Hand-over note after the site visit: pallet radio shuttle cart, four-way

The customer runs its own high-density pallet store and repairs its own machines. It wants a battery cart that carries pallets along the storage lanes, changes to the main track at right angles and carries them to any other lane, under the site's radio control. We expect to build 300 a year.

**Load and duty**
- Pallets are 1,200 x 1,000 mm with three runners, 1,000 along the lane, up to 1,500 kg.
- At least 1.0 m/s loaded and 1.3 m/s empty, on both tracks.
- From pallet raised to ready for the main track in 5 s.
- 48 V, at most 2 kW of lasting draw, 8 hours on a charge.

**The rack (fixed)**
- Stored pallets have their undersides 175 mm above the lane's running surface. The cart runs beneath them and lifts them at least 25 mm clear.
- Lane running strips are on 940 mm centres. Upright sides stand 1,000 mm apart and end at the crossings.
- Main rails are level with the lanes, with inner edges 990 mm apart. Each leaves a gap of up to 100 mm in the lane.

**Limits**
- No longer than 1,300 mm, no heavier than 450 kg.
- Dry, dusty hall, above freezing.
- The rack is fenced. The cart must stop short of stored pallets at full speed, have a stop control at each end, and stop on touching a person when creeping at 0.1 m/s.

**Upkeep**
- The customer's fitters must renew worn running surfaces without opening the drives, and change the battery from above.
- A dead cart must still set its pallet down and be pulled out, then lifted by fork truck or hoist.

This is a middle-priced machine; repair cost counts as much as purchase price. We are a steel fabricator with a machine shop. The volume pays for no large casting or press tools, and no machine of ours takes a whole welded frame.

# The design

**What the rack and the load ask**

X runs along the lane, Y along the main track, and heights count from the lane's running surface. With about 390 kg of cart, the loaded mass is 1,890 kg, or 18.5 kN. Three cases size the machine:
- Pallet lift: 14.7 kN plus about 80 kg of moving parts, 15.5 kN.
- Track change with the pallet aboard: everything but the 76 kg wheel carriage, plus its springs, 19.4 kN.
- Quick stop from 1.2 m/s in 1.1 s: 1,890 x 1.1 = 2.1 kN.

**1. Eight lane wheels in pairs**

A single 115 mm wheel over a 100 mm gap sinks 57.5 - √(57.5² - 50²) = 29 mm. Four wheels would drop a corner at every crossing. I put four on each side, at x = ±205 and ±383, so only one a side is ever over a gap.

**2. Lower the main wheels, not the lane wheels**

Retracting eight driven lane wheels would move most of the running gear. Instead four main wheels ride on a carriage that sinks 30 mm: 16 to reach the rail, 14 to raise the lane wheels off theirs. Their flanges measure 986 over the outer faces, between edges 990 apart.

**3. One lift drive for both jobs**

Pallet lift and track change never happen together. Two yokes, one at each end, move 70 mm. High, they carry the lift plates. In the middle, the plates rest on the side walls. Low, they press the carriage down, and four springs bring it back (257 N each when up, 1.03 kN together, against 0.75 kN of carriage).

- Hydraulic cylinders would add a pump, hoses, a flow divider and oil above the goods.
- A crank with 35 mm throw needs 15.5 kN x 0.035 = 540 N m to start the pallet.
- A rack on a 17-tooth, module 2.5 pinion (radius 21.25) needs 330 N m for the pallet and 19.4 x 21.25 = 412 N m for the track change. I take the racks.

At each end a row of 17, 40, 40 and 17 teeth turns the outer pinions opposite ways, so two racks raise the yoke level. Each idler takes two tooth forces of 4.85 kN, or 9.7 kN with the load centred, against a static rating of 58. Gears are case-hardened 16MnCr5; racks are induction-hardened 42CrMo4.

**4. Drives against their loads**

Rolling drag is taken as 2 % of weight, 370 N.

- **Lane:** a 1.2 kW servo motor through 8:1 gives 28 N m lasting and 84 peak. Through 14:20 chains that is 28 x 20/14 / 0.0575 = 700 N, and 2.1 kN at peak. Top speed is 1.58 m/s.
- **Main:** the same motor through 10:1 gives 35 / 0.055 = 640 N, 1.9 kN at peak, and 1.7 m/s.
- **Lift:** 750 W through 320:1, reducer rated 550 N m against 412 before friction. At 9.4 rpm the yokes move 21 mm/s. With the load centred, each end's coupling carries half, 206 N m of its 405.

All three motors have holding brakes. Jaw couplings on the lift and main shafts take up what welding leaves out of line.

**5. A frame that is never machined whole**

The side walls are 12 mm S355, the end walls 15. The end walls are bored loose, then welded on mandrels through those bores. Jigs place the remaining holes.

The carriage passes through gates in the cross walls, and the bridges above them bend one way under the pallet and the other in a track change. Their main corners therefore have radii of 20, 8 and 30.

**6. Wheels that fitters can renew**

- **Lane:** each tread is moulded on a rim that comes off its hub with four screws, through the skirt's arch. Chains and bearings stay put.
- **Main:** with the carriage down, the wheel's top is at 102 mm and the nose opening reaches 108, so the wheel comes out endways, past the return spring beside it: its flange reaches 353 from the centreline, and the spring begins at 355. A 41 mm spring on a guide 2 mm further in would begin at 350.5, and would have to come off first, with the guide block and the lift plate above. The 36 mm spring's 3.6 mm wire carries 720 MPa with the carriage down, so it is shot-peened. Tread pressure is 4.6 kN / (110 x 60) = 0.7 MPa. The hub is a bell over its outer bearing, which carries 6.3 kN of its 66.

**7. Lift plates**

Each is a steel beam 110 x 25 under an aluminium channel. Between the yokes' ears, 755 apart, half a plate's load on the pallet's middle runner bends it to at most 3,675 x 755 / 4 / 11,460 = 61 MPa, and by about 1 mm. Two columns in bushed blocks hold each plate sideways.

**8. Sensing, stopping and supply**

- A laser aimed 8° up meets a stored pallet from about 1.6 to 0.55 m ahead. A loaded stop takes 0.8 m with reaction.
- Each nose has a stop button and a 450 mm safety edge, which leads the button by 25 mm. A creeping stop takes 14, so a lead of 15 would leave only 1.
- The 48 V, 36 Ah lithium iron phosphate battery feeds one motor at a time.
- Either service socket can feed a cart with a flat battery.
- The yokes sweep the full width, so trunk cables leave through rubber combs in the side walls and run behind the skirts. The main motor's leads hang in a loop for the carriage's travel.

**How it is made (300 a year)**
- Walls, yokes, wheel plates, floor: laser-cut plate, with accurate holes finished in one set-up or from jigs.
- Skirts, noses, panels: laser-cut and bent, welded into a hood, and shimmed at its screws.
- Axles, hubs, rims, columns: turned; keyseats milled in line.
- Gears and racks: teeth cut, then hardened.
- Treads: polyurethane moulded over primed, fluted rims and hubs.
- Bought: motors, reducers, bearings, chains, couplings, profile rails, guide rollers, battery, controls, sensors.

**Assembly**
1. Weld, ream, tap and coat the frame.
2. Fit lane axles, tensioners and column blocks; then gear rows, rails and yokes, with all four racks timed to one height.
3. Lower in the lift drive and close its couplings.
4. Build the carriage aside, raise it from below, add springs and guide columns.
5. Fit the lane drive, hubs, chains, guards and rims.
6. Fit the measuring wheel, the equipped floor and the battery.
7. Fit corners, hood, deck and lift plates. Screw each beam to its columns only once they have found their places.

For service, the battery lifts out through its deck hatch. The lift gear motor lifts out once its couplings are open, its screws are out and its dowel is drawn.

**Check against the brief**
- 1,500 kg: met in the drive ratings above; missed in frame fatigue until the end walls' gate corners (below) are strengthened and tested.
- Speed: met; 1.2 m/s loaded (held by the controller) against 1.0; empty, 1.58 in the lane and 1.7 on the main track against 1.3.
- Changeover in 5 s: met; 70 / 21 = 3.3 s plus ramps.
- Under stored pallets: met; plates lie at 165, 10 below them.
- Lift of 25 clear: met; 205 - 175 = 30, less 1 of sag.
- Rack fit: met on nominal sizes; 996 over the guide rollers between sides 1,000 apart. That leaves 2 a side for welding errors, and the main wheels' flanges have 2 at each rail, so stopping accurately at a crossing is to be tested.
- Length: met; 1,190 over the safety edges, which leaves 55 at each end for edges over the full width.
- Mass: 390 kg of the 450 allowed, by estimate, without the changes named here; to be weighed with them.
- 2 kW lasting: met; 30 A x 48 V + 80 W = 1.5 kW. Peaks are higher.
- 8 hours: missed without a top-up. At an estimated mean of 200 W, 1,728 Wh lasts 8.6 h to empty, but only 6 h to the 30 % at which the cart goes to charge. It needs at least 200 x 8 / 0.7 / 48 = 48 Ah, with nothing in hand if the mean is higher, so the draw must be measured before the battery's room and mass are worked out. 
- Stopping short of pallets, and on touch at 0.1 m/s in the lane: to be tested. A creeping stop uses 14 of the edge's 25 mm lead, but the corners outside the edge are bare, so a touch there is missed. Stopping on touch along the main track: missed; the sides have no safety edges. Edges must cover both noses' full width, clear of the main wheels' hubs, and come off where a main wheel is drawn out or a tow shackle goes in. The sides need edges that come out on the main track and draw in for the lane, where the guide rollers leave only 2 a side; how is to be worked out. None of the changes named in this list and under it is in the model that follows yet, and all of them hold up its release.
- Dust: rolling bearings are sealed or greased, but the lift gears run open and need cleaning and grease.
- Upkeep: met for the lane treads, the main wheels and the battery. A main wheel comes out with its drive closed, and its flange passes the return spring by 355 - 353 = 2, so lift plate, guide block and spring stay on and no fitter frees a loaded spring.
- Recovery: met with a flat battery (service sockets, tow holes, side walls that take forks, four M10 lifting threads). Missed if the lift motor, its drive, the main fuse or the controls fail: nothing lowers the pallet by hand. The lift motor needs a hand crank, reached from either nose and turned, with a stop button pressed, against its closed brake so that the pallet can't run away; its route is to be worked out. With the controls dead the lane brake stays closed too: its 4 N m hold the cart with 4 x 8 x 20/14 / 0.0575 = 800 N, and towing against that is to be tested.
- Radio control: missed; a Wi-Fi client and an aerial on each nose are fitted, but the aerials' leads end at the sensor junction boxes. Each aerial needs a coaxial cable of its own to the client, whose route is to be worked out; reception among loaded lanes is then to be tested.
- Price: not costed. Purchase and repair costs are both to be worked out before release.

The weakest spot is the end walls' gate corners. Their stress range is estimated at 350 MPa and needs a fatigue test. For a cut edge the usual curve gives 2 million x (125 / 350)³ = 91,000 full loads, so the end walls must first be cut from thicker plate; between the couplings, tie beams and deck there is no room for deeper bridges. How thick is to be worked out from the loaded track changes that the customer expects.

design.py (build123d, millimetres) builds the pieces and their assembly, and ends with product, the parts list, where each made piece names the folder of its shop programs. Its other words: bodies: what moves as one, the first standing still; joins: how the copies of a body hold; joints: a tree, each at 0 in the pose drawn; stops: copies that meet at the end of a range; couples: gears, screws, belts and cables; followers: pushed along until they touch; rolls: how it runs on the floor; springs: their two ends; cables: drawn only; order: each copy with the way it comes from, and how far; show: about six seconds of the product at work; along: threaded on before the wire is fixed; carries: the load of its use; yearly: how many are made in a year; spec: the ratings, loads, sizes and flows of such a product; drives: what moves each axis; tools: tool points with their payload; tolerances: datums, sizes and fits that matter, by piece. Part 1 of 4:

FILE: design.py
import math

from build123d import *

# Four-way pallet shuttle, 1500 kg, 48 V. X runs along the lane, Y along the main track; the lift stands at its top.

# Threads and fits
PITCH = {3: 0.5, 4: 0.7, 5: 0.8, 6: 1, 8: 1.25, 10: 1.5, 12: 1.75}
TAP_DRILL = {3: 2.5, 4: 3.3, 5: 4.2, 6: 5, 8: 6.8, 10: 8.5, 12: 10.2}
CLEAR = {3: 3.4, 4: 4.5, 5: 5.5, 6: 6.6, 8: 9, 10: 11, 12: 13.5}
FIT = 0.03  # off a spigot or journal
TAB_PLAY = 0.2
DOWEL_GRIP, SEAT_6205, JOURNAL_6206, SEAT_NEEDLE, SEAT_IDLER = 0.02, 51.98, 30.01, 31.96, 61.98  # press fits; of a bearing, the ring that turns
JOURNAL_6205, SEAT_6206 = 24.98, 62.01  # the ring that stands still slides on
LEAD_IN = 0.5
SHAFT, LIFT_SHAFT = 25, 28
KEY_W, KEY_H, KEYSEAT, KEYWAY = 8, 7, 4, 3.3  # DIN 6885 A, with its depths in shaft and hub
KEYWAY_TOP = SHAFT / 2 + KEYWAY
CAP_D, CAP_T = 32, 8
CLIP_25, CLIP_30, CLIP_52, CLIP_62 = (23.9, 1.3), (28.6, 1.6), (55, 2.15), (65, 2.15)  # DIN 471 and 472 grooves: diameter, width

# Hood
HALF_L, HALF_W, DECK = 565, 490, 160
SHEET = 3
SKIRT_LOW, SKIRT_LIP_Y, SKIRT_LIP_X = 72, 462, 510
ARCH_R, ARCH_Z = 61, 73
NOSE_SLOPE, NOSE_BROW, NOSE_LOW = 36, 122, 42
NOSE_CREST = HALF_L - (DECK - NOSE_BROW) / math.tan(math.radians(NOSE_SLOPE))
NOSE_INSIDE = HALF_L - SHEET
HOOD_GAP, HOOD_SLOT = 2, 9  # the hood goes on with room all round, and is shimmed at its screws
FRAME_END = NOSE_INSIDE - HOOD_GAP
DECK_X, DECK_Y, DECK_T, SEAM = 420, 337, 4, 1
HATCH_Y = (-100, 270)
DECK_SCREWS_Y = (-310, -80, 250, 310)
WINDOW_X, WINDOW_Z, WINDOW_W, WINDOW_H = 526.5, 101.5, 55, 35
NOSE_SCREWS_Z = (76, 104)
PANEL_X, PANEL_Z, PANEL_W, PANEL_H, PANEL_T = 531, 93, 310, 44, 2  # the stop button stands 5 out of the nose, for the palm
STOP_Y, KEY_Y, LOOKOUT_Y, LAMPS_Y, OBSTACLE_Y = -90, -36, 0, (35, 62), 97
SERVICE_Y = 135  # the service socket is on the far side of each panel, the aerial on the near side
LOOKOUT_TILT = 8  # its beam meets a stored pallet's middle block from 0.5 to 1.6 m ahead, and its load beyond
SLOPE_SENSOR_X, SENSOR_Y = 548, 185
DECK_SENSOR_X, DECK_SENSOR, DECK_SENSOR_SCREWS, DECK_LENS = 485, (20, 44, 14), 32, 12  # it lies under the deck, out of the pallet's reach
SLOPE_SENSOR_Z = NOSE_BROW + (HALF_L - SLOPE_SENSOR_X) * math.tan(math.radians(NOSE_SLOPE))
# The safety edge lies low between the main wheels and leads the stop button by 25; a loaded stop from 0.1 m/s takes 14
EDGE_L, EDGE_W, EDGE_H, EDGE_LEAD_Y, CARRIER_LEG, CARRIER_REACH = 450, 20, 45, 18, 25, 15
EDGE_X, EDGE_Z = NOSE_INSIDE - CARRIER_REACH + SHEET, NOSE_LOW - EDGE_W / 2 - 1
BOX_X, BOX_L, BOX_W, BOX_H, BOX_SCREWS = 455, 220, 50, 22, 160  # junction box

# Corner brackets
TUBE_W, TUBE_H, TUBE_WALL = 75, 30, 4
TUBE_X, TUBE_Z = FRAME_END - TUBE_W / 2, SKIRT_LOW - TUBE_H / 2
FOOT_T, FOOT_H, FOOT_SCREWS = 6, 46, 35
POST, POST_LOW, POST_Y = 16, 30, 478
POST_X = TUBE_X - TUBE_W / 2 - POST / 2
ROLLER_D, ROLLER_H = 40, 15
RANGER_Y, RANGER_SCREWS = 465, 56  # distance sensor

# Welded frame
WALL_Y, WALL_T, WALL_LOW, WALL_TOP = 394, 12, 18, 137
WALL_OUT = WALL_Y + WALL_T
BEARER_LOW, BEARER_RAMP = 8, 12  # the side walls reach lower than all but the wheels: a truck's forks go under them
TOW_X, TOW_Z, TOW_D = 543, 22, 11  # for a shackle
LIFTING_Y = 140  # threads for four swivel lifting eyes M10, 400 kg each, where the end walls have their full depth
END_X, END_T = 345, 15
END_OUT = END_X + END_T
BULKHEAD_X, BULKHEAD_T = 50, 12
CROSS_TOP, CROSS_SHOULDER = DECK - DECK_T, 133
SHOULDER_Y, SHOULDER_R, GATE_R, GATE_ARCH_R = 321, 20, 8, 30  # the bridges over the gates bend both ways with every pallet, so their corners are round
TAB_Z, TAB_H, TAB_L = 77, 40, 10
WALLS_X = (-END_X - END_T / 2, BULKHEAD_X + BULKHEAD_T / 2, END_X + END_T / 2)
FLOOR_T, FLOOR_Y, FLOOR_SCREWS_Y = 4, (-335, 266), (-310, -20, 240)
TRUNK_X, TRUNK_Z, NOSE_NOTCH_X, NOTCH_Y = 165, 127, 450, -195  # cable ways
WALL_NOTCH, BULKHEAD_NOTCH, COMB_T, COMB_PITCH = (44, 20, 5), (78, 30, 6), 10, 13  # width, depth and radius; a rubber comb fills each
# The cables in the bulkhead's comb: y, z and diameter
CORE_D = 5.5  # a single core of 6 mm2
CROSSINGS = {"lane brake": (-229, 135, 4), "lane bus": (-223, 151, 4), "lane stop": (-217, 151, 4), "24 V": (-211, 143, 5),
             "main plus": (-203, 133, CORE_D), "main minus": (-193, 133, CORE_D), "lift plus": (-203, 141, CORE_D), "lift minus": (-193, 141, CORE_D),
             "mirror contact": (-184, 151, 4), "contactor": (-176, 151, 4), "battery bus": (-168, 151, 4), "reader": (-161, 151, 4)}
DUCT_Y, DUCT_Z, TRUNK_D, TRUNK_CLIPS_X = 474, 146, 8, (-340, -190, -40, 80, 260, 350)  # the trunk cables hang under the skirt's lip

# Roller chain 08B-1, ISO 606
CHAIN_P, CHAIN_ROLLER, CHAIN_H, TOOTH_W = 12.7, 8.51, 11.81, 7.2
SMALL_TEETH, HUB_TEETH = 14, 20
SMALL_TIPS, HUB_TIPS, SMALL_NECK, HUB_NECK = 62, 86, 43, 62
DRIVE_LINKS, PAIR_LINKS, MAIN_LINKS = 50, 48, 106
ROWS = (10, 28.5)  # from the side wall
RIVET_WINDOW, RIVET_NOTCH = (135, 34, 32, 24), (30, 22, 4)  # in the side wall, for the closing links of the inner row and their anvil
# A tensioner is a roller on a headed sleeve, whose tongue is clamped in a slot; it presses a run inward, and stands backed off
TENSIONER_D, TENSIONER_PLAY, LANE_TENSIONER_L, MAIN_TENSIONER_L = 30, 0.25, 36, 42
SLEEVE_SEAT, SLEEVE_HEAD, TONGUE_D, TONGUE_AF, TONGUE_L = 20, (24, 1.5), 16, 12, 8
TENSIONER_WASHER = (8.4, 23, 4)
DRIVE_TENSIONER_X, PAIR_TENSIONER_X = 85, 265
DRIVE_STROKE, PAIR_STROKE, MAIN_STROKE = 40, -32, -43  # they take up 15, 14 and 26 mm: 2.4, 2.4 and 2 % of the chains

# Lane wheels; lengths along an axle count from the side wall
LANE_D, LANE_W, HUB_D = 115, 40, 86
LANE_Z, INNER_X = LANE_D / 2, 205
OUTER_X = INNER_X + (PAIR_LINKS - HUB_TEETH) / 2 * CHAIN_P
HUB_END = HALF_W - WALL_OUT
B6205, B6206, B22206 = (25, 52, 15), (30, 62, 16), (30, 62, 25)
HUB_CORE, TREAD_LIP = 100, 4  # the tread wraps round a rib of the rim
FLUTES, FLUTE_D, FLUTE_DEEP, LANE_FLUTE_L, MAIN_FLUTE_L = 20, 12, 2, 22, 35  # flutes in the rib key the tread against turning
HUB_FLANGE, HUB_FLANGE_T, HUB_PILOT, RIM_SEAT = 80, 10, 60, 70  # the rim unbolts from its hub through the arch
RIM_BORE, RIM_WEB, RIM_PCD, RIM_SCREWS = 81, 11, 70, 4
CROWN = 0.01  # draft of the treads, a mm of width
LANE_SEAT, SPACER_L, SPACER_WALL = 35, 10, 3.5
LANE_STACK = LANE_SEAT + 2 * B6205[2] + SPACER_L
GUARD_Y, GUARD_T, GUARD_X, GUARD_LOW, GUARD_TOP = 445, 2, 432, 10, 135  # chain guard
SKIRT_POST, LOW_POST = (303, 127), (45, 30)  # x and z of the guard posts
LANE_SHAFT_L, LANE_REDUCER_Y, UNIT_BOLTS = 880, -280, 75

# Measuring wheel
GAUGE_D, GAUGE_X, GAUGE_Y, GAUGE_W, GAUGE_CORD = 55, 122, -458, 10, 4
ARM_Y, ARM_T, ARM_SWING, ARM_STOP, ARM_LEVER, ARM_W = -448, 8, (-7, 3), 34, 59, 20
ANCHOR_X, STUD_D, ARM_STUD_L, ENCODER_PCD, SHOULDER_L = 92, 5, 30, 26, 12
ARM_REACH = (GAUGE_X - LOW_POST[0], GAUGE_D / 2 - LOW_POST[1])
ARM_SPRING = dict(wire=1, outer=8, active_coils=24, free_length=42, fitted_length=ANCHOR_X - LOW_POST[0] + STUD_D + 1)

# Wheel carriage and main wheels
MAIN_D, MAIN_W, MAIN_RIM, MAIN_CORE, FLANGE_D, FLANGE_T = 110, 60, 88, 96, 122, 5
MAIN_X, MAIN_Y, MAIN_Z = 526, (MAIN_LINKS - SMALL_TEETH) / 4 * CHAIN_P, 71
MAIN_SEAT, MAIN_BELL, MAIN_CHAIN_X, SPROCKET_L = 27, 76, 438, 28  # the hub is a bell that reaches back over its outer bearing
PLATE_X, PLATE_T, PLATE_Y, PLATE_LOW, PLATE_WAIST, PLATE_TOP, PLATE_HUMP = 471, 15, 390, 27, 80, 112, 138
HOUSING_D, HOUSING_X, HOUSING_END, HOUSING_FLANGE, HOUSING_FLANGE_T, HOUSING_BOLTS = 74, 450, 524, 84, 12, 64
MAIN_BEARINGS_X = (453, 494)
MAIN_SPACER_L, MAIN_STACK_X = MAIN_BEARINGS_X[1] - MAIN_BEARINGS_X[0] - B6206[2], MAIN_BEARINGS_X[1] + B22206[2]
MAIN_REDUCER_X, MAIN_JOINT_X, MAIN_TENSIONER_Y = 225, 320, 218
PLATE_RAMP = (165, 195)  # where its top rises to the humps
TIE_T, TIE_LOW, TIE_TOP, TIE_SCREWS = 20, 27, 83, 28
TIE_HUMP, TIE_BAY = 116, (68, 339)  # the tie beams are deep between the cross walls
PAD_W, PAD_TOP = 12, TIE_TOP + 2  # where the yokes press on the tie beams
TRAY_W, TRAY_X, TRAY_Z = 36, 439, 32
DROP, OVERRUN = 30, 2  # the hard stops lie beyond both ends of the lift's stroke
CARRIAGE_LOW = -DROP - OVERRUN - 1  # the yokes meet their own stops first
GUIDE_X, GUIDE_Y, GUIDE_W, GUIDE_H, GUIDE_SCREWS = 512, 373, 38, 15, 20
GUIDE_PLAY, GUIDE_FLOAT = 0.2, 1.6  # the guides hold the carriage in y; in x they leave room for welding and for the tie beams' flex
BRACKET_T, BRACKET_W, BRACKET_TAB = 10, 40, 24
SPRING_SEAT = WALL_LOW + BRACKET_T
RETURN_SPRING = dict(wire=3.6, outer=36, active_coils=10, free_length=135, fitted_length=PLATE_TOP - SPRING_SEAT)  # shot-peened; a main wheel's flange passes it
COLUMN_D, COLUMN_FOOT, BUSH_D, STOP_WASHER = 20, 27, 23, (10.5, 28, 4)
CARRIAGE_SWITCH = (496, 124)  # x and z; one sees each guide block when the main wheels are up

# Gear motors: IEC servo flange 80, pilot 70, bolt circle 90, shaft 19
SERVO, SERVO_PILOT, SERVO_PCD, SERVO_SHAFT, SERVO_FLANGE_T = 80, 70, 90, 19, 8
TRAVEL_MOTOR_L, LIFT_MOTOR_L, BRAKE_L, ENCODER_L, PLUG_RISE = 140, 110, 40, 25, 47
TRAVEL_CASE, TRAVEL_BACK, TRAVEL_NECK, TRAVEL_BOLTS, TRAVEL_GEAR = 90, 50, 85, 64, 70
LIFT_CASE, LIFT_CASE_L, LIFT_NECK, LIFT_BOLTS, LIFT_DOWEL, LIFT_GEAR = 120, 130, 185, 80, 48, 100
LANE_RATIO, MAIN_RATIO, LIFT_RATIO = 8, 10, 320
# Both shafts hang between jaw couplings, which take up what welding leaves out of line
COUPLING_D, COUPLING_L, COUPLING_GAP, COUPLING_SCREWS, COUPLING_SEAT = 80, 114, 24, ((46, 50), (92, 50)), 12  # on the lift shaft
JAW_D, JAW_L, JAW_GAP, JAW_SCREWS, JAW_SEAT = 55, 90, 32, (61, 37), 8  # on the main shaft
TIE_Y = MAIN_Y + TRAVEL_BACK

# Lift gears, racks and yokes
MODULE, PINION_TEETH, IDLER_TEETH, GEAR_W, BACKLASH = 2.5, 17, 40, 26, 0.1
GEAR_P, GEAR_X, GEAR_Z = math.pi * MODULE, END_OUT + 1, 71
PINION_R, IDLER_Y = MODULE * PINION_TEETH / 2, MODULE * IDLER_TEETH / 2
PINION_Y = 2 * IDLER_Y + PINION_R
NEEDLE, IDLER_NEEDLE = (25, 32, 20), (48, 62, 22)
CARTRIDGE_D, CARTRIDGE_L, CARTRIDGE_FLANGE, CARTRIDGE_FLANGE_T, CARTRIDGE_PCD = 44, 45, 70, 14, 57
NIPPLE_Z, NIPPLE_SEAT = END_T - CARTRIDGE_L / 2, CARTRIDGE_FLANGE / 2 - 1  # grease goes in between the two needle bearings
IDLER_RING, IDLER_HEAD, IDLER_PLAY = (48.1, 60, 3), (58, 3), 0.1  # the bearing lies between a support ring and the pin's head
PINION_CLIP = CARTRIDGE_L + 2.1  # from the teeth to the circlip
IDLER_JOURNAL_L = IDLER_RING[2] + IDLER_NEEDLE[2] + 2 * IDLER_PLAY
LIFT, LIFT_JOINT_X = 40, 252
LIFT_REDUCER_X = BULKHEAD_X + BULKHEAD_T + LIFT_CASE_L / 2
LIFT_RATE = math.radians(PINION_R)  # mm a degree
RACK_L, RACK_H, RACK_W, RACK_HOLES, RACK_SCREWS, RACK_DOWELS = 82, 25, 28, 12.5, 56, 24
RACK_Y, RACK_Z = PINION_Y + PINION_R, GEAR_Z + 4.5 * GEAR_P
RAIL_Y, RAIL_LOW, RAIL_L, RAIL_HOLES_Z, RAIL_H = 205, 11, 144, (23, 83, 143), 30  # profile rail 20
BLOCK_Z, BLOCK_L, BLOCK_SCREWS = 118, 70, (32, 36)
YOKE_X, YOKE_T, YOKE_LOW, YOKE_TOP, YOKE_NECK = END_OUT + RAIL_H, 20, 66, 152, 276
YOKE_RAMP = (225, 265)  # where its top rises to the arms
FLOAT_D, FLOAT_PLAY, FLOAT_FLANGE = 8, 0.4, (12, 2)  # the yoke floats on sleeves, so that the racks level it without twisting the carriages
EAR_Y, EAR_W, EAR_T, EAR_LOW = 344, 40, 25, PAD_TOP + LIFT  # the ears stand in the plane of the racks
STOP_BLOCK, STOP_BLOCK_Y, STOP_BLOCK_TOP = (20, 30, 25), 243, 50  # the blocks on the yokes land on those on the end walls
LIFT_SWITCH_Y, FLAG_Z, SWITCH_GAP = -174, 135, 2
LIFT_SWITCHES_Z = (FLAG_Z - LIFT - DROP, FLAG_Z - LIFT, FLAG_Z)  # they see one pin: main wheels down, all at rest, pallet up

# Lift plates and pallet
TREAD_L, TREAD_W, TREAD_H, TREAD_Y, TREAD_TOP = 1016, 120, 30, 400, 205
BEAM_L, BEAM_W, BEAM_T = 1000, 110, 25
BEAM_LOW = WALL_TOP + LIFT
TREAD_SCREWS_X = (-460, -150, 150, 460)
COLUMN_X, COLUMN_Y, COLUMN_RECESS = 308, 379, 3
COLUMN_PLAY, COLUMN_SEAT = 0.3, 22  # in the bushes; a column finds its place in the wide seat before its screw is tightened
COLUMN_BLOCK, COLUMN_BLOCK_SCREWS, COLUMN_BLOCK_SINK, COLUMN_BUSH_L = (60, 30, 70), 40, 10, 25
COLUMN_DOWEL_Z = 12  # over the block's foot; two dowels place each block
PLATE_SWITCH, PLATE_SWITCH_X, PLATE_SWITCH_SCREWS = (32, 20, 8), 105, 22  # one sees each lift plate lie on its wall
PLATE_SWITCH_Z = WALL_TOP - SWITCH_GAP - PLATE_SWITCH[1] / 2
PALLET_L, PALLET_W, PALLET_H, PALLET_DECK, PALLET_FEET = 1000, 1200, 150, 26, (116, 160)

# Electrics on the floor: middle x, middle y, width, length between the two screws, height
FUSE = (-275, -190, 30, 64, 40)
CONTACTOR = (-220, -190, 56, 64, 70)
SOFT_START = (-172, -190, 30, 64, 40)
BUSBAR = (-118, -190, 50, 64, 45)
CONVERTER = (-52, -190, 64, 64, 40)
RESISTOR = (-170, -280, 200, 64, 30)
READER = (15, 0, 50, 64, 45)
CHARGER, CHARGER_SHROUD = (-320, 0, 44, 104, 36), (36, 82)
CHARGE_DIODE = (-320, 210, 44, 64, 40)
DRIVE = (33, 128, 85)
DRIVES = ((-323, -245), (291, -15), (291, 140))  # lane, main, lift
BATTERY_X, BATTERY_Y, BATTERY, BATTERY_SCREWS = -160, 92, (270, 310, 130), (160, 326)
DIN_X, DIN_Y, DIN_L, DIN_SCREWS, MODULE_L, MODULE_H = 207, -285, 272, 240, 90, 70  # IEC 60715 rail 35 x 7.5
BREAKER, IO_MODULE, PLC, SAFETY_RELAY, RADIO = (85, 18), (131, 70), (218, 100), (281, 22.5), (315, 40)  # middle x, width
END_CLAMP_W, CLINCH_D = 5, 8.7
BOARD_X, BOARD_Y, BOARD, BOARD_SCREWS, BOARD_RISE = 250, -198, (100, 60, 1.6), (92, 52), 10
BOARD_PLUGS = {"lift brake": (-30, 22), "main brake": (-10, 22), "lane brake": (10, 22), "contactor": (30, 22), "control": (-15, -22), "supply": (28, -22)}

X, Y, Z = Vector(1, 0, 0), Vector(0, 1, 0), Vector(0, 0, 1)
ON = (Align.CENTER, Align.CENTER, Align.MIN)
UNDER = (Align.CENTER, Align.CENTER, Align.MAX)
ENDS, SIDES = (1, -1), (-1, 1)


# ---------------------------------------------------------------- features

def at(x, y, z, axis=Z, x_dir=None):
    """A place whose z points along axis."""
    return Location(Plane((x, y, z), x_dir=x_dir or (Y if abs(axis.X) > 0.5 else X), z_dir=axis))


def grid(dx, dy, x=0, y=0):
    """The corners of a rectangle, or the ends of a line where dx or dy is 0."""
    return [(x + u, y + v) for u in sorted({-dx / 2, dx / 2}) for v in sorted({-dy / 2, dy / 2})]


def ring(pcd, count, start=0, x=0, y=0):
    angles = [math.radians(start + 360 * k / count) for k in range(count)]
    return [(x + pcd / 2 * math.cos(a), y + pcd / 2 * math.sin(a)) for a in angles]


def level(points, z, axis=Z):
    return [at(x, y, z, axis) for x, y in points]


def drill(places, d, depth):
    with Locations(*places):
        Cylinder(d / 2, depth, align=UNDER, mode=Mode.SUBTRACT)


def tap(places, m, depth):
    """Blind threads, drilled three pitches deeper."""
    drill(places, m, depth)
    drill(places, TAP_DRILL[m], depth + math.ceil(3 * PITCH[m]))


def countersink(places, m, depth, clear=None):
    """Seats for ISO 10642 heads."""
    drill(places, clear or CLEAR[m], depth)
    with Locations(*places):
        Cone(m / 2, 1.12 * m, 0.62 * m, align=UNDER, mode=Mode.SUBTRACT)


def fit_bore(points, d, t):
    """Bores through a plate, with a lead-in on both faces."""
    drill(level(points, t), d, t)
    with Locations(*level(points, t), *level(points, 0, -Z)):
        Cone(d / 2, d / 2 + LEAD_IN, LEAD_IN, align=UNDER, mode=Mode.SUBTRACT)


def half_section(*corners):
    """The section of a turned piece from its corners: radius, z and, if it has one, a chamfer."""
    points = []
    for before, corner, after in zip(corners[-1:] + corners[:-1], corners, corners[1:] + corners[:1]):
        here = Vector(*corner[:2])
        if len(corner) == 2:
            points.append(here)
        else:
            points += [here + (Vector(*other[:2]) - here).normalized() * corner[2] for other in (before, after)]
    with BuildSketch(Plane.XZ) as section:
        with BuildLine():
            Polyline(*points, close=True)
        make_face()
    return section.sketch


def outline(*corners):
    """A flat outline from its corners: x, y and, if it has one, a radius."""
    with BuildSketch() as shape:
        with BuildLine():
            Polyline(*[corner[:2] for corner in corners], close=True)
        make_face()
        for x, y, radius in [corner for corner in corners if len(corner) == 3]:
            fillet(shape.vertices().sort_by_distance((x, y, 0))[0], radius)
    return shape.sketch


def mirrored(*corners):
    """The corners of a right half, followed by those of the left."""
    return corners + tuple((-corner[0], *corner[1:]) for corner in reversed(corners))


def bent_section(plane, corners, t):
    """Sheet bent at an inside radius of its thickness; the corners run anticlockwise along its outside."""
    normals = [(Vector(b) - Vector(a)).normalized().rotate(Axis.Z, 90) for a, b in zip(corners, corners[1:])]
    inside = [Vector(corner) + (u + v) * t / (1 + u.dot(v)) for corner, u, v in zip(corners, normals[:1] + normals, normals + normals[-1:])]
    outer, inner = [(*corner, 2 * t) for corner in corners], [(point.X, point.Y, t) for point in reversed(inside)]
    with BuildSketch(plane) as section:
        add(outline(outer[0][:2], *outer[1:-1], outer[-1][:2], inner[0][:2], *inner[1:-1], inner[-1][:2]))
    return section.sketch


def notch(width, depth, radius):
    """A cable way, below an edge that lies along x."""
    return outline(*mirrored((width / 2, 0), (width / 2, -depth, radius)))


def tensioner_slot(stroke):
    """It runs up or down from where the tensioner stands backed off."""
    with BuildSketch() as slot:
        with Locations((0, stroke / 2)):
            RectangleRounded(TONGUE_AF + 2 * TAB_PLAY, abs(stroke) + TONGUE_D + 1, 3)
    return slot.sketch


def keyseat(z, length, d=SHAFT):
    with BuildSketch(Plane((d / 2 - KEYSEAT, 0, z), x_dir=Z, z_dir=X)) as slot:
        SlotOverall(length, KEY_W)
    extrude(slot.sketch, amount=KEY_H, dir=X, mode=Mode.SUBTRACT)


def keyway(length, d=SHAFT, z=0):
    """From z both ways."""
    with Locations((0, 0, z)):
        Box(d / 2 + KEYWAY, KEY_W, 2 * length, align=(Align.MIN, Align.CENTER, Align.CENTER), mode=Mode.SUBTRACT)


def hexagon(across, z, height, mode=Mode.ADD):
    with BuildSketch(Plane.XY.offset(z)) as flats:
        RegularPolygon(across / 2, 6, major_radius=False)
    extrude(flats.sketch, amount=height, dir=Z, mode=mode)


def groove(r, z, clip):
    """The corners of a circlip's groove, from z upward."""
    return (r, z), (clip[0] / 2, z), (clip[0] / 2, z + clip[1]), (r, z + clip[1])


def relief(r, z):
    """The corners of a run-out for the grinding wheel, from z upward."""
    return groove(r, z, (2 * r - 0.6, 2))


def polar(r, degrees):
    return Vector(r, 0).rotate(Axis.Z, degrees)


# ---------------------------------------------------------------- chains and teeth

def pitch_radius(teeth):
    return CHAIN_P / 2 / math.sin(math.pi / teeth)


def sprocket_gap(teeth):
    """ISO 606 gap on +x: radius and half angle of the roller's seat, radius and centre of the flank."""
    seat, flank, half = 0.505 * CHAIN_ROLLER, 0.12 * CHAIN_ROLLER * (teeth + 2), 70 - 45 / teeth
    return seat, half, flank, Vector(pitch_radius(teeth), 0) + polar(seat + flank, 180 - half)


def sprocket_gaps(teeth):
    seat, half, flank, centre = sprocket_gap(teeth)
    start, middle, end = [centre + polar(flank, math.degrees(arc / flank) - half) for arc in (0, 3, 6)]
    with BuildSketch() as gap:
        with BuildLine():
            ThreePointArc(start, middle, end)
            Polyline(end, end + 2 * X, (end.X + 2, -end.Y), (end.X, -end.Y))
            ThreePointArc((end.X, -end.Y), (middle.X, -middle.Y), (start.X, -start.Y))
            ThreePointArc((start.X, -start.Y), (pitch_radius(teeth) - seat, 0), start)
        make_face()
    with BuildSketch() as gaps:
        with PolarLocations(0, teeth):
            add(gap.sketch)
    return gaps.sketch


def tooth_row(z, neck, tips):
    """The corners of one row of sprocket teeth in a half section."""
    return (neck / 2, z - TOOTH_W / 2), (tips / 2, z - TOOTH_W / 2, 1.5), (tips / 2, z + TOOTH_W / 2, 1.5), (neck / 2, z + TOOTH_W / 2)


def chain_layout(n1, n2, links):
    """Centre distance, lean of the runs in degrees, and length of a run in pitches."""
    centres, lean = links * CHAIN_P / 2, 0
    for _ in range(8):
        run = (links - n1 * (0.5 + lean / 180) - n2 * (0.5 - lean / 180)) / 2
        centres = math.hypot(run * CHAIN_P, pitch_radius(n1) - pitch_radius(n2))
        lean = math.degrees(math.asin((pitch_radius(n1) - pitch_radius(n2)) / centres))
    return centres, lean, run


def chain_pins(n1, n2, links, gap):
    """Every pin, clockwise; the first sprocket is at the origin with a gap at that angle, the second on +x."""
    centres, lean, run = chain_layout(n1, n2, links)
    r1, r2, wrap = pitch_radius(n1), pitch_radius(n2), n2 * (0.5 - lean / 180)
    pins = []
    for s in [(90 - lean - gap) * n1 / 360 % 1 + k for k in range(links)]:
        if s < run:
            pins.append(polar(r1, 90 - lean) + polar(s * CHAIN_P, -lean))
        elif s < run + wrap:
            pins.append(centres * X + polar(r2, 90 - lean - (s - run) * 360 / n2))
        elif s < 2 * run + wrap:
            pins.append(centres * X + polar(r2, lean - 90) - polar((s - run - wrap) * CHAIN_P, lean))
        else:
            pins.append(polar(r1, 90 - lean + (links - s) * 360 / n1))
    return pins


DRIVE_CENTRES, DRIVE_LEAN, DRIVE_RUN = chain_layout(SMALL_TEETH, HUB_TEETH, DRIVE_LINKS)
DRIVE_TILT = -math.degrees(math.acos(INNER_X / DRIVE_CENTRES))
LANE_SHAFT_Z = LANE_Z - polar(DRIVE_CENTRES, DRIVE_TILT).Y
UPPER_RUN = DRIVE_TILT - DRIVE_LEAN
HUB_GAP = 90 + UPPER_RUN - (UPPER_RUN * SMALL_TEETH / 360 - DRIVE_RUN) * 360 / HUB_TEETH  # where the hubs have a gap
LOWER_RUN = DRIVE_TILT + DRIVE_LEAN
TENSIONER_OFF = (CHAIN_H + TENSIONER_D) / 2  # from the middle of a run to the axis of a roller that touches it
UNDER_RUN = Vector(0, LANE_SHAFT_Z) + polar(pitch_radius(SMALL_TEETH) + TENSIONER_OFF, LOWER_RUN - 90)
# Tensioners: x, z and stroke
LANE_TENSIONERS = ((DRIVE_TENSIONER_X, UNDER_RUN.Y + (DRIVE_TENSIONER_X - UNDER_RUN.X) * math.tan(math.radians(LOWER_RUN)), DRIVE_STROKE),
                   (PAIR_TENSIONER_X, LANE_Z + pitch_radius(HUB_TEETH) + TENSIONER_OFF, PAIR_STROKE))
MAIN_TENSIONER_Z = MAIN_Z + pitch_radius(SMALL_TEETH) + TENSIONER_OFF
WHEELS_X = (-OUTER_X, -INNER_X, INNER_X, OUTER_X)
GUARD_POSTS = [(end * x, z) for x, z in (SKIRT_POST, LOW_POST) for end in ENDS]


def gear_outline(teeth):
    """Involute teeth of 20 degrees, one of them on +x."""
    pitch = MODULE * teeth / 2
    base, root, tip = pitch * math.cos(math.radians(20)), pitch - 1.25 * MODULE, pitch + MODULE

    def involute(r):
        return math.tan(math.acos(base / r)) - math.acos(base / r)

    low = max(base, root)
    flank = [(r, math.degrees((GEAR_P / 2 - BACKLASH) / 2 / pitch + involute(pitch) - involute(r)))
             for r in [low + (tip - low) * (k / 5) ** 1.5 for k in range(6)]]
    with BuildSketch() as gear:
        with BuildLine():
            for middle in [360 * k / teeth for k in range(teeth)]:
                for side in SIDES:
                    Spline(*[polar(r, middle + side * half) for r, half in flank])
                    if base > root:
                        Line(polar(root, middle + side * flank[0][1]), polar(base, middle + side * flank[0][1]))
                CenterArc((0, 0), tip, middle - flank[-1][1], 2 * flank[-1][1])
                CenterArc((0, 0), root, middle + flank[0][1], 360 / teeth - 2 * flank[0][1])
        make_face()
    return gear.sketch


# ---------------------------------------------------------------- frame

def make_side_wall():
    end_top = NOSE_BROW - 4
    with BuildPart() as wall:
        with BuildSketch():
            add(outline(*mirrored((FRAME_END - BEARER_RAMP, BEARER_LOW), (FRAME_END, BEARER_LOW + BEARER_RAMP), (FRAME_END, end_top),
                                  (FRAME_END - (WALL_TOP - end_top) / math.tan(math.radians(NOSE_SLOPE)), WALL_TOP))))
            with Locations((0, LANE_SHAFT_Z + 50)):  # the lane shaft is lowered in
                SlotCenterToCenter(100, 30, rotation=90, mode=Mode.SUBTRACT)
            with Locations(*grid(2 * TRUNK_X, 0, y=WALL_TOP), *grid(2 * NOSE_NOTCH_X, 0, y=WALL_TOP)):
                add(notch(*WALL_NOTCH), mode=Mode.SUBTRACT)
            with Locations(*grid(2 * RIVET_WINDOW[0], 0, y=RIVET_WINDOW[1])):
                RectangleRounded(*RIVET_WINDOW[2:], 6, mode=Mode.SUBTRACT)
            with Locations(*grid(INNER_X + OUTER_X, 0, y=BEARER_LOW)):
                add(notch(*RIVET_NOTCH), rotation=180, mode=Mode.SUBTRACT)
            for x, t in zip(WALLS_X, (END_T, BULKHEAD_T, END_T)):
                with Locations((x, TAB_Z)):
                    Rectangle(t + TAB_PLAY, TAB_H + TAB_PLAY, mode=Mode.SUBTRACT)
            with Locations(*grid(2 * GUIDE_X, 0, y=WALL_LOW + (BRACKET_T + TAB_PLAY) / 2)):
                Rectangle(BRACKET_TAB + TAB_PLAY, BRACKET_T + TAB_PLAY, mode=Mode.SUBTRACT)
            for x, z, stroke in LANE_TENSIONERS:
                with Locations(*grid(2 * x, 0, y=z)):
                    add(tensioner_slot(stroke), mode=Mode.SUBTRACT)
        extrude(amount=WALL_T)
        fit_bore([(x, LANE_Z) for x in WHEELS_X], SHAFT, WALL_T)
        drill(level(GUARD_POSTS, WALL_T), 10 + TAB_PLAY, WALL_T)
        drill(level(grid(2 * TOW_X, 0, y=TOW_Z), WALL_T), TOW_D, WALL_T)
        drill(level(grid(PLATE_SWITCH_SCREWS, 0, PLATE_SWITCH_X, PLATE_SWITCH_Z), WALL_T), 4, WALL_T)
        for end in ENDS:
            threads = [(end * UNIT_BOLTS / 2, LANE_SHAFT_Z), *grid(COLUMN_BLOCK_SCREWS, 0, end * COLUMN_X, WALL_TOP - COLUMN_BLOCK[2] / 2),
                       *grid(FOOT_SCREWS, 0, end * TUBE_X, TUBE_Z)]
            drill(level(threads, WALL_T), 8, WALL_T)
            dowels = grid(COLUMN_BLOCK_SCREWS, 0, end * COLUMN_X, WALL_TOP - COLUMN_BLOCK[2] + COLUMN_DOWEL_Z)
            drill(level(dowels, WALL_T), 6 - DOWEL_GRIP, WALL_T)
            drill([at(end * CARRIAGE_SWITCH[0], CARRIAGE_SWITCH[1], WALL_T)], 12, WALL_T)  # M12 x 1
            tap([at(end * FRAME_END, z, WALL_T / 2, end * X) for z in NOSE_SCREWS_Z], 6, 14)
    return wall.part


def cross_wall_outline():
    """End walls and bulkhead: tabs for the side walls, and gates in which the carriage moves."""
    tie_in, tie_out, tie_gate = TIE_Y - 3, TIE_Y + TIE_T + 3, TIE_TOP + 5
    edge = ((WALL_Y, WALL_LOW), (WALL_Y, TAB_Z - TAB_H / 2), (WALL_Y + TAB_L, TAB_Z - TAB_H / 2), (WALL_Y + TAB_L, TAB_Z + TAB_H / 2),
            (WALL_Y, TAB_Z + TAB_H / 2), (WALL_Y, CROSS_SHOULDER), (SHOULDER_Y, CROSS_SHOULDER, SHOULDER_R), (SHOULDER_Y, CROSS_TOP))
    gate, gate_top = MAIN_Y - JAW_D / 2 - 5, MAIN_Z + JAW_D / 2 + 3
    return outline((-tie_out, WALL_LOW), (-tie_out, tie_gate, 5), (-tie_in, tie_gate, GATE_R), (-tie_in, WALL_LOW), (gate, WALL_LOW),
                   (gate, gate_top, GATE_ARCH_R), (MAIN_Y + 15, gate_top, GATE_ARCH_R), (MAIN_Y + 30, tie_gate, 10), (tie_out, tie_gate, 5),
                   (tie_out, WALL_LOW), *mirrored(*edge))


def cross_wall_threads(t):
    tap([at(y, CROSS_TOP, t / 2, Y) for y in DECK_SCREWS_Y], 4, 10)
    tap([at(y, WALL_LOW, t / 2, -Y) for y in FLOOR_SCREWS_Y], 5, 10)


def make_end_wall():
    with BuildPart() as wall:
        extrude(cross_wall_outline(), amount=END_T, dir=Z)
        for side in SIDES:
            fit_bore([(side * PINION_Y, GEAR_Z)], CARTRIDGE_D, END_T)
            drill(level(ring(CARTRIDGE_PCD, 4, 45, side * PINION_Y, GEAR_Z), END_T), 6, END_T)
            fit_bore([(side * IDLER_Y, GEAR_Z)], SHAFT, END_T)
            drill([at(side * RAIL_Y, z, END_T) for z in RAIL_HOLES_Z], 5, END_T)
        drill([at(LIFT_SWITCH_Y, z, END_T) for z in LIFT_SWITCHES_Z], 12, END_T)  # M12 x 1
        tap([at(side * LIFTING_Y, CROSS_TOP, END_T / 2, Y) for side in SIDES], 10, 22)
        cross_wall_threads(END_T)
    return wall.part


def make_bulkhead():
    with BuildPart() as wall:
        with BuildSketch():
            add(cross_wall_outline())
            with Locations((-PINION_Y, GEAR_Z + 50)):  # the lift shaft is lowered in
                SlotCenterToCenter(100, LIFT_SHAFT + 5, rotation=90, mode=Mode.SUBTRACT)
            with Locations((NOTCH_Y, CROSS_TOP)):
                add(notch(*BULKHEAD_NOTCH), mode=Mode.SUBTRACT)
        extrude(amount=BULKHEAD_T)
        drill(level(grid(LIFT_BOLTS, LIFT_BOLTS, -PINION_Y, GEAR_Z), BULKHEAD_T), CLEAR[10], BULKHEAD_T)
        drill([at(-PINION_Y - LIFT_DOWEL, GEAR_Z, BULKHEAD_T)], 10 - DOWEL_GRIP, BULKHEAD_T)
        drill(level(grid(TRAVEL_BOLTS, TRAVEL_BOLTS, LANE_REDUCER_Y, LANE_SHAFT_Z), BULKHEAD_T), CLEAR[8], BULKHEAD_T)
        cross_wall_threads(BULKHEAD_T)
    return wall.part


def cable_comb(size, cables):
    """Rubber that fills a notch; each cable is pressed down a slit into a hole that grips it."""
    with BuildPart() as comb:
        with BuildSketch():
            add(notch(*size))
            for x, y, d in cables:
                with Locations((x, y)):
                    Circle(d / 2, mode=Mode.SUBTRACT)
                    Rectangle(1, size[1], align=(Align.CENTER, Align.MIN), mode=Mode.SUBTRACT)
        extrude(amount=COMB_T, dir=Z)
    return comb.part


def make_wall_comb():
    return cable_comb(WALL_NOTCH, [(k * COMB_PITCH, TRUNK_Z - WALL_TOP, TRUNK_D if k else 4) for k in (-1, 0, 1)])


def make_bulkhead_comb():
    return cable_comb(BULKHEAD_NOTCH, [(y - NOTCH_Y, z - CROSS_TOP, d) for y, z, d in CROSSINGS.values()])


def make_spring_bracket():
    reach = WALL_Y - GUIDE_Y
    with BuildPart() as bracket:
        extrude(outline(*mirrored((BRACKET_W / 2, -17, 6), (BRACKET_W / 2, reach), (BRACKET_TAB / 2, reach), (BRACKET_TAB / 2, reach + TAB_L))),
                amount=BRACKET_T, dir=Z)
        countersink([at(0, 0, 0, -Z)], 10, BRACKET_T)
    return bracket.part


def make_guard_post():
    length = GUARD_Y - WALL_OUT
    with BuildPart() as post:
        revolve(half_section((0, -TAB_L), (5, -TAB_L, 0.5), (5, 0), (7, 0), (7, length, 0.5), (0, length)))
        tap([at(0, 0, length)], 6, 12)
    return post.part


UNITS = {"Fuse holder": FUSE, "Contactor": CONTACTOR, "Soft start": SOFT_START, "Busbar block": BUSBAR, "Converter": CONVERTER,
         "Braking resistor": RESISTOR, "Code reader": READER, "Charging contacts": CHARGER, "Charge diode": CHARGE_DIODE}
FLOOR_UNITS = [*UNITS.values(), *[(*place, *DRIVE) for place in DRIVES]]
UNIT_SCREWS = [point for x, y, _, length, _ in FLOOR_UNITS for point in grid(0, length, x, y)]
FLOOR_SCREWS = [(x, y) for x in WALLS_X for y in FLOOR_SCREWS_Y]


def make_floor():
    gap = TRAVEL_CASE / 2 + 2  # the main gear motor sinks through
    with BuildPart() as floor:
        with BuildSketch():
            add(outline((1 - END_OUT, FLOOR_Y[0], 5), (END_OUT - 1, FLOOR_Y[0], 5), (END_OUT - 1, FLOOR_Y[1], 5),
                        (MAIN_REDUCER_X + gap, FLOOR_Y[1], 5), (MAIN_REDUCER_X + gap, -8, 8), (MAIN_REDUCER_X - gap, -8, 8),
                        (MAIN_REDUCER_X - gap, FLOOR_Y[1], 5), (1 - END_OUT, FLOOR_Y[1], 5)))
            with Locations((LIFT_REDUCER_X, -PINION_Y)):
                RectangleRounded(LIFT_CASE_L + 4, LIFT_CASE + 4, 3, mode=Mode.SUBTRACT)
            with Locations(READER[:2]):
                Circle(17, mode=Mode.SUBTRACT)
            with Locations(CHARGER[:2]):
                RectangleRounded(CHARGER_SHROUD[0] + 2, CHARGER_SHROUD[1] + 2, 3, mode=Mode.SUBTRACT)
        extrude(amount=FLOOR_T)
        drill(level(FLOOR_SCREWS, FLOOR_T), CLEAR[5], FLOOR_T)
        drill(level(UNIT_SCREWS + grid(DIN_SCREWS, 0, DIN_X, DIN_Y), FLOOR_T), 4, FLOOR_T)
        drill(level(grid(*BATTERY_SCREWS, BATTERY_X, BATTERY_Y), FLOOR_T), CLINCH_D, FLOOR_T)
        drill(level(grid(*BOARD_SCREWS, BOARD_X, BOARD_Y), FLOOR_T), 3, FLOOR_T)
    return floor.part


# ---------------------------------------------------------------- hood and deck

SKIRT_BEND = ((-SKIRT_LIP_Y, DECK), (-HALF_W, DECK), (-HALF_W, SKIRT_LOW))
NOSE_BEND = ((HALF_L, NOSE_LOW), (HALF_L, NOSE_BROW), (NOSE_CREST, DECK), (DECK_X, DECK))
PANEL_BEND = tuple((x, PANEL_Z + side * (PANEL_H / 2 + PANEL_T))
                   for x, side in ((NOSE_INSIDE, 1), (PANEL_X - PANEL_T, 1), (PANEL_X - PANEL_T, -1), (NOSE_INSIDE, -1)))
TREAD_BEND = ((TREAD_W / 2, -TREAD_H), (TREAD_W / 2, 0), (-TREAD_W / 2, 0), (-TREAD_W / 2, -TREAD_H))
SLOPE_OUT = Vector(math.sin(math.radians(NOSE_SLOPE)), 0, math.cos(math.radians(NOSE_SLOPE)))
SLOPE_SENSOR = at(SLOPE_SENSOR_X, SENSOR_Y, SLOPE_SENSOR_Z, SLOPE_OUT)
NOSE_TOP_SCREWS = grid(0, BOX_SCREWS, BOX_X) + grid(0, DECK_SENSOR_SCREWS, DECK_SENSOR_X, -SENSOR_Y)


def make_skirt():
    brow = NOSE_BROW - SHEET * math.tan(math.radians(45 - NOSE_SLOPE / 2))  # the nose's inside corner
    shoulder = DECK - 2 * SHEET - 1
    crest = NOSE_INSIDE - (shoulder - brow) / math.tan(math.radians(NOSE_SLOPE))
    with BuildPart() as skirt:
        extrude(bent_section(Plane.YZ, SKIRT_BEND, SHEET), amount=SKIRT_LIP_X, both=True)
        with BuildSketch(Plane.XZ.offset(HALF_W - SHEET)):
            add(outline(*mirrored((NOSE_INSIDE, SKIRT_LOW), (NOSE_INSIDE, brow, SHEET), (crest, shoulder))))
        extrude(amount=SHEET, dir=-Y)
        with BuildSketch(Plane.XZ.offset(HALF_W - SHEET)):
            with Locations(*[(x, ARCH_Z - 10) for x in WHEELS_X]):
                SlotCenterToCenter(20, 2 * ARCH_R, rotation=90)
            with Locations(*grid(2 * WINDOW_X, 0, y=WINDOW_Z)):
                RectangleRounded(WINDOW_W, WINDOW_H, 2)
            with Locations(*grid(2 * SKIRT_POST[0], 0, y=SKIRT_POST[1])):
                SlotOverall(HOOD_SLOT, CLEAR[6])
        extrude(amount=SHEET, mode=Mode.SUBTRACT)
    return skirt.part


def make_nose():
    with BuildPart() as nose:
        extrude(bent_section(Plane.XZ, NOSE_BEND, SHEET), amount=HALF_W, both=True)
        for side in SIDES:  # the lift plates rise through these corners
            with Locations(at(NOSE_CREST, side * HALF_W, DECK, SLOPE_OUT, Y.cross(SLOPE_OUT))):
                with Locations((3, 0, 0)):
                    Box(200, 2 * (HALF_W - DECK_Y), 200, align=(Align.MAX, Align.CENTER, Align.CENTER), mode=Mode.SUBTRACT)
        with BuildSketch(Plane.YZ.offset(NOSE_INSIDE)):
            with Locations(*grid(2 * MAIN_Y, 0, y=NOSE_LOW)):  # main wheels
                RectangleRounded(FLANGE_D + 6, 132, 30)
            with Locations((0, PANEL_Z)):
                RectangleRounded(PANEL_W, PANEL_H, 4)
            with Locations(*[(side * (WALL_Y + WALL_T / 2), z) for side in SIDES for z in NOSE_SCREWS_Z]):
                SlotOverall(HOOD_SLOT, CLEAR[6])
        extrude(amount=SHEET, mode=Mode.SUBTRACT)
        drill([SLOPE_SENSOR], 18.3, SHEET)
        drill([at(DECK_SENSOR_X, -SENSOR_Y, DECK)], DECK_LENS, SHEET)
        countersink(level(NOSE_TOP_SCREWS, DECK), 4, SHEET, 4.8)
    return nose.part


def make_control_panel():
    with BuildPart() as panel:
        extrude(bent_section(Plane.XZ, PANEL_BEND, PANEL_T), amount=PANEL_W / 2 + 5, both=True)
        for d, places in ((22.3, (STOP_Y, KEY_Y, LOOKOUT_Y, SERVICE_Y, -SERVICE_Y)), (18.3, (OBSTACLE_Y,)), (16.2, LAMPS_Y)):  # IEC 60947-5-1 holes
            drill([at(PANEL_X, y, PANEL_Z, X) for y in places], d, PANEL_T)
    return panel.part


CARRIER_TOP = NOSE_LOW + SHEET


def make_edge_carrier():
    """An angle along z; its leg on +x reaches the nose, and that on +y hangs down behind the safety edge."""
    with BuildPart() as carrier:
        extrude(outline((0, 0), (CARRIER_REACH, 0), (CARRIER_REACH, SHEET), (SHEET, SHEET), (SHEET, CARRIER_LEG), (0, CARRIER_LEG)),
                amount=EDGE_L / 2, both=True)
        drill([at(SHEET, CARRIER_TOP - EDGE_Z, EDGE_LEAD_Y, X)], CLEAR[6], SHEET)
    return carrier.part


def make_hood_shim():
    """It is slipped round a screw along +x; thinner or thicker ones take up what welding leaves."""
    with BuildPart() as shim:
        with BuildSketch():
            with Locations((-6, 0)):
                RectangleRounded(30, 18, 2)
            with Locations((10, 0)):
                SlotCenterToCenter(20, CLEAR[6], mode=Mode.SUBTRACT)
        extrude(amount=HOOD_GAP)
    return shim.part


def make_sensor_window():
    with BuildPart() as window:
        with BuildSketch():
            RectangleRounded(WINDOW_W + 8, WINDOW_H + 7, 5)
        extrude(amount=SHEET)
    return window.part


DECK_SCREWS = [(x, y) for x in WALLS_X for y in DECK_SCREWS_Y]
HATCH_SCREWS = [(x, y) for x, y in DECK_SCREWS if x < END_X and HATCH_Y[0] < y < HATCH_Y[1]]
LIFTING_EYES = grid(2 * WALLS_X[-1], 2 * LIFTING_Y)
HATCH_EYES = [(x, y) for x, y in LIFTING_EYES if x < END_X and HATCH_Y[0] < y < HATCH_Y[1]]
HATCH_X = BULKHEAD_X + BULKHEAD_T + 6
DECK_NOTCH = (YOKE_X - 3, YOKE_RAMP[0] - 3)  # the yokes' arms rise through the deck's corners


def make_deck_cover():
    x, low, high, (notch_x, notch_y) = DECK_X - SEAM, HATCH_Y[0] - SEAM, HATCH_Y[1] + SEAM, DECK_NOTCH
    with BuildPart() as cover:
        extrude(outline((-x, -notch_y, 3), (-notch_x, -notch_y, 3), (-notch_x, -DECK_Y, 3), (notch_x, -DECK_Y, 3), (notch_x, -notch_y, 3),
                        (x, -notch_y, 3), (x, notch_y, 3), (notch_x, notch_y, 3), (notch_x, DECK_Y, 3), (-notch_x, DECK_Y, 3), (-notch_x, high, 3),
                        (HATCH_X + SEAM, high, 9), (HATCH_X + SEAM, low, 9), (-x, low, 3)), amount=DECK_T, dir=Z)
        countersink(level([point for point in DECK_SCREWS if point not in HATCH_SCREWS], DECK_T), 4, DECK_T)
        drill(level([point for point in LIFTING_EYES if point not in HATCH_EYES], DECK_T), CLEAR[10], DECK_T)
    return cover.part


def make_battery_hatch():
    x, (low, high), (notch_x, notch_y) = DECK_X - SEAM, HATCH_Y, DECK_NOTCH
    with BuildPart() as hatch:
        extrude(outline((-x, low, 3), (HATCH_X, low, 8), (HATCH_X, high, 8), (-notch_x, high, 3), (-notch_x, notch_y, 3), (-x, notch_y, 3)),
                amount=DECK_T, dir=Z)
        countersink(level(HATCH_SCREWS, DECK_T), 4, DECK_T)
        drill(level(HATCH_EYES, DECK_T), CLEAR[10], DECK_T)
        drill([at(BATTERY_X, (low + high) / 2, DECK_T)], 10, DECK_T)  # for a lifting hook
    return hatch.part


TUBE_L = HALF_W - WALL_OUT - FOOT_T


def make_corner_tube():
    with BuildPart() as tube:
        with BuildSketch():
            RectangleRounded(TUBE_W, TUBE_H, TUBE_WALL + 1)
            RectangleRounded(TUBE_W - 2 * TUBE_WALL, TUBE_H - 2 * TUBE_WALL, 1, mode=Mode.SUBTRACT)
        extrude(amount=TUBE_L)
        drill([at(x, TUBE_H / 2, RANGER_Y - WALL_OUT - FOOT_T, Y) for x, _ in grid(RANGER_SCREWS, 0)], 4, TUBE_WALL)
    return tube.part


def make_corner_foot():
    with BuildPart() as foot:
        with BuildSketch():
            RectangleRounded(TUBE_W, FOOT_H, 3)
            with Locations(*grid(FOOT_SCREWS, 0)):
                Circle(CLEAR[8] / 2, mode=Mode.SUBTRACT)
        extrude(amount=FOOT_T)
    return foot.part


def make_roller_post():
    with BuildPart() as post:
        Box(POST, POST, SKIRT_LOW - POST_LOW, align=ON)
        tap([at(0, 0, 0, -Z)], 8, 18)
    return post.part

# ---------------------------------------------------------------- lane drive

def make_lane_axle():
    r, spigot, end = (SHAFT - FIT) / 2, WALL_T - 0.5, LANE_STACK - 0.5
    with BuildPart() as axle:
        revolve(half_section((0, -spigot), (r, -spigot, 1), (r, 0), (24, 0, 0.5), (24, 4, 0.5), (16, 4), (16, LANE_SEAT, 0.5),
                             (JOURNAL_6205 / 2, LANE_SEAT), (JOURNAL_6205 / 2, end, 1), (0, end)))
        tap([at(0, 0, end), at(0, 0, -spigot, -Z)], 12, 25)
    return axle.part


def make_axle_cap():
    with BuildPart() as cap:
        revolve(half_section((0, 0), (CAP_D / 2, 0, 0.3), (CAP_D / 2, CAP_T, 0.5), (0, CAP_T)))
        countersink([at(0, 0, CAP_T)], 12, CAP_T)
    return cap.part


def bearing_spacer(bore, length):
    inside, outside = bore / 2 + 0.1, bore / 2 + SPACER_WALL
    with BuildPart() as spacer:
        revolve(half_section((inside, 0), (outside, 0, 0.3), (outside, length, 0.3), (inside, length, 0.3)))
    return spacer.part


def make_lane_spacer():
    return bearing_spacer(B6205[0], SPACER_L)


def rib(z, width, rim, core):
    """The corners of the rib under a tread that begins at z."""
    near, far = z + TREAD_LIP, z + width - TREAD_LIP
    return (rim / 2, near), (core / 2, near), (core / 2, far), (rim / 2, far)


def flutes(core, top, length):
    """The flutes in a rib, from its outer face at the height top."""
    with BuildPart() as cutters:
        with Locations(*level(ring(core + FLUTE_D - 2 * FLUTE_DEEP, FLUTES, 180 / FLUTES), top)):
            Cylinder(FLUTE_D / 2, length, align=UNDER)
        Cylinder(core / 2 + 1, 4 * MAIN_W, mode=Mode.INTERSECT)
    return cutters.part


RIM_HOLES = ring(RIM_PCD, RIM_SCREWS, 45)


def make_lane_hub():
    start, neck, end = ROWS[0] - TOOTH_W / 2, RIM_SEAT - HUB_FLANGE_T, RIM_SEAT + RIM_WEB
    pilot, bore = (HUB_PILOT - FIT) / 2, SEAT_6205 / 2
    with BuildPart() as hub:
        revolve(half_section((22, start, 0.5), *tooth_row(ROWS[0], HUB_NECK, HUB_TIPS)[1:], *tooth_row(ROWS[1], HUB_NECK, HUB_TIPS),
                             (HUB_NECK / 2, neck), (HUB_FLANGE / 2, neck), (HUB_FLANGE / 2, RIM_SEAT, 0.5), (pilot, RIM_SEAT), (pilot, end, 1),
                             (bore, end, 1), *reversed(groove(bore, LANE_STACK, CLIP_52)), (bore, LANE_SEAT), (22, LANE_SEAT)))
        extrude(sprocket_gaps(HUB_TEETH), amount=ROWS[1] + TOOTH_W, dir=Z, mode=Mode.SUBTRACT)
        drill(level(RIM_HOLES, RIM_SEAT), 5, HUB_FLANGE_T)
    return hub.part


RIM_START = HUB_END - LANE_W


def make_lane_rim():
    bore, pilot, seat = RIM_BORE / 2, HUB_PILOT / 2, RIM_SEAT - RIM_START
    with BuildPart() as rim:
        revolve(half_section((bore, 0, 0.5), (HUB_D / 2, 0), *rib(0, LANE_W, HUB_D, HUB_CORE), (HUB_D / 2, LANE_W), (bore, LANE_W, 0.5),
                             (bore, seat + RIM_WEB), (pilot, seat + RIM_WEB, 0.5), (pilot, seat, 0.8), (bore, seat)))
        add(flutes(HUB_CORE, LANE_W - TREAD_LIP, LANE_FLUTE_L), mode=Mode.SUBTRACT)
        drill(level(RIM_HOLES, seat + RIM_WEB), CLEAR[5], RIM_WEB)
    return rim.part


def make_lane_tread():
    """Thermoplastic polyurethane, 93 Shore A, moulded over its primed rim; it bonds to it and fills its flutes."""
    shoulder = LANE_D / 2 - CROWN * LANE_W / 2
    with BuildPart() as tread:
        with BuildSketch(Plane.XZ):
            add(outline((HUB_D / 2, 0), (shoulder, 0, 3), (LANE_D / 2, LANE_W / 2), (shoulder, LANE_W, 3), (HUB_D / 2, LANE_W),
                        *reversed(rib(0, LANE_W, HUB_D, HUB_CORE))))
        revolve()
        add(flutes(HUB_CORE, LANE_W - TREAD_LIP, LANE_FLUTE_L))
    return tread.part


SPROCKET_MIDDLE = sum(ROWS) / 2


def make_drive_sprocket():
    low, high = tooth_row(ROWS[0], SMALL_NECK, SMALL_TIPS), tooth_row(ROWS[1], SMALL_NECK, SMALL_TIPS)
    with BuildPart() as sprocket:
        revolve(half_section((SHAFT / 2, low[0][1], 0.5), *low[1:], *high[:-1], (SHAFT / 2, high[-1][1], 0.5)))
        extrude(sprocket_gaps(SMALL_TEETH), amount=ROWS[1] + TOOTH_W, dir=Z, mode=Mode.SUBTRACT)
        keyway(ROWS[1] + TOOTH_W)
        drill([at(SMALL_NECK / 2, 0, SPROCKET_MIDDLE, X)], 6, SMALL_NECK / 2 - SHAFT / 2)
    return sprocket.part


# Keys of each shaft: place along it and length
LANE_KEYS = ((LANE_REDUCER_Y, 80), *[(side * (WALL_OUT + SPROCKET_MIDDLE), 22) for side in SIDES])
JAW_KEY = (JAW_L + JAW_GAP) / 4  # from the joint
MAIN_KEYS = ((MAIN_REDUCER_X, 80), *[(end * (MAIN_JOINT_X - JAW_KEY), 22) for end in ENDS])
COUPLING_KEY = (COUPLING_L + COUPLING_GAP) / 4
LIFT_KEYS = ((LIFT_REDUCER_X, 125), *[(end * (LIFT_JOINT_X - COUPLING_KEY), 40) for end in ENDS])
MAIN_SHAFT_L, LIFT_SHAFT_L = 2 * MAIN_JOINT_X - JAW_GAP, 2 * LIFT_JOINT_X - COUPLING_GAP


def keyed_shaft(length, keys, d=SHAFT):
    with BuildPart() as shaft:
        Cylinder(d / 2, length)
        chamfer(shaft.edges().filter_by(GeomType.CIRCLE), 0.3)
        for place, key in keys:
            keyseat(place, key, d)
    return shaft.part


def make_lane_shaft():
    return keyed_shaft(LANE_SHAFT_L, LANE_KEYS)


def tensioner(length):
    bore = (SLEEVE_SEAT + TENSIONER_PLAY) / 2
    with BuildPart() as roller:
        revolve(half_section((bore, 0, LEAD_IN), (TENSIONER_D / 2, 0, 0.5), (TENSIONER_D / 2, length, 0.5), (bore, length, LEAD_IN)))
    return roller.part


def tensioner_sleeve(roller):
    """z counts from the face that it is clamped to; the tongue's flats look along x."""
    r, neck, (head, head_t) = SLEEVE_SEAT / 2, roller + 2 * TENSIONER_PLAY, SLEEVE_HEAD
    with BuildPart() as sleeve:
        revolve(half_section((0, -TONGUE_L), (TONGUE_D / 2, -TONGUE_L, LEAD_IN), (TONGUE_D / 2, 0), (r, 0, 0.3), (r, neck), (head / 2, neck),
                             (head / 2, neck + head_t, 0.3), (0, neck + head_t)))
        with Locations(*grid(TONGUE_AF + TONGUE_D, 0)):
            Box(TONGUE_D, TONGUE_D, TONGUE_L, align=UNDER, mode=Mode.SUBTRACT)
        tap([at(0, 0, -TONGUE_L, -Z)], 8, 25)
    return sleeve.part


def make_lane_tensioner():
    return tensioner(LANE_TENSIONER_L)


def make_lane_tensioner_sleeve():
    return tensioner_sleeve(LANE_TENSIONER_L)


ARM_STUDS = ((LOW_POST[0], LOW_POST[1] + ARM_STOP), (ANCHOR_X, LOW_POST[1] + ARM_LEVER))


def make_chain_guard():
    with BuildPart() as guard:
        with BuildSketch():
            add(outline(*mirrored((GUARD_X, GUARD_LOW, 4), (GUARD_X, GUARD_TOP, 25))))
            with Locations(*[(x, LANE_Z - 40) for x in WHEELS_X]):  # it goes on over the hubs' flanges
                SlotCenterToCenter(80, HUB_FLANGE + 4, rotation=90, mode=Mode.SUBTRACT)
            with Locations((GAUGE_X, WALL_LOW)):  # encoder
                RectangleRounded(44, 78, 15, mode=Mode.SUBTRACT)
            with Locations((TRUNK_X, GUARD_TOP)):  # it stands well clear of the cables
                add(notch(54, 22, 8), mode=Mode.SUBTRACT)
        extrude(amount=GUARD_T)
        drill(level(GUARD_POSTS, GUARD_T), CLEAR[6], GUARD_T)
        drill(level(ARM_STUDS, GUARD_T), STUD_D, GUARD_T)
    return guard.part


# ---------------------------------------------------------------- measuring wheel

ENCODER_SCREWS = ring(ENCODER_PCD, 3, 90, *ARM_REACH)
STOP_HOLE = 10.9  # leaves the stop stud 10 degrees of swing
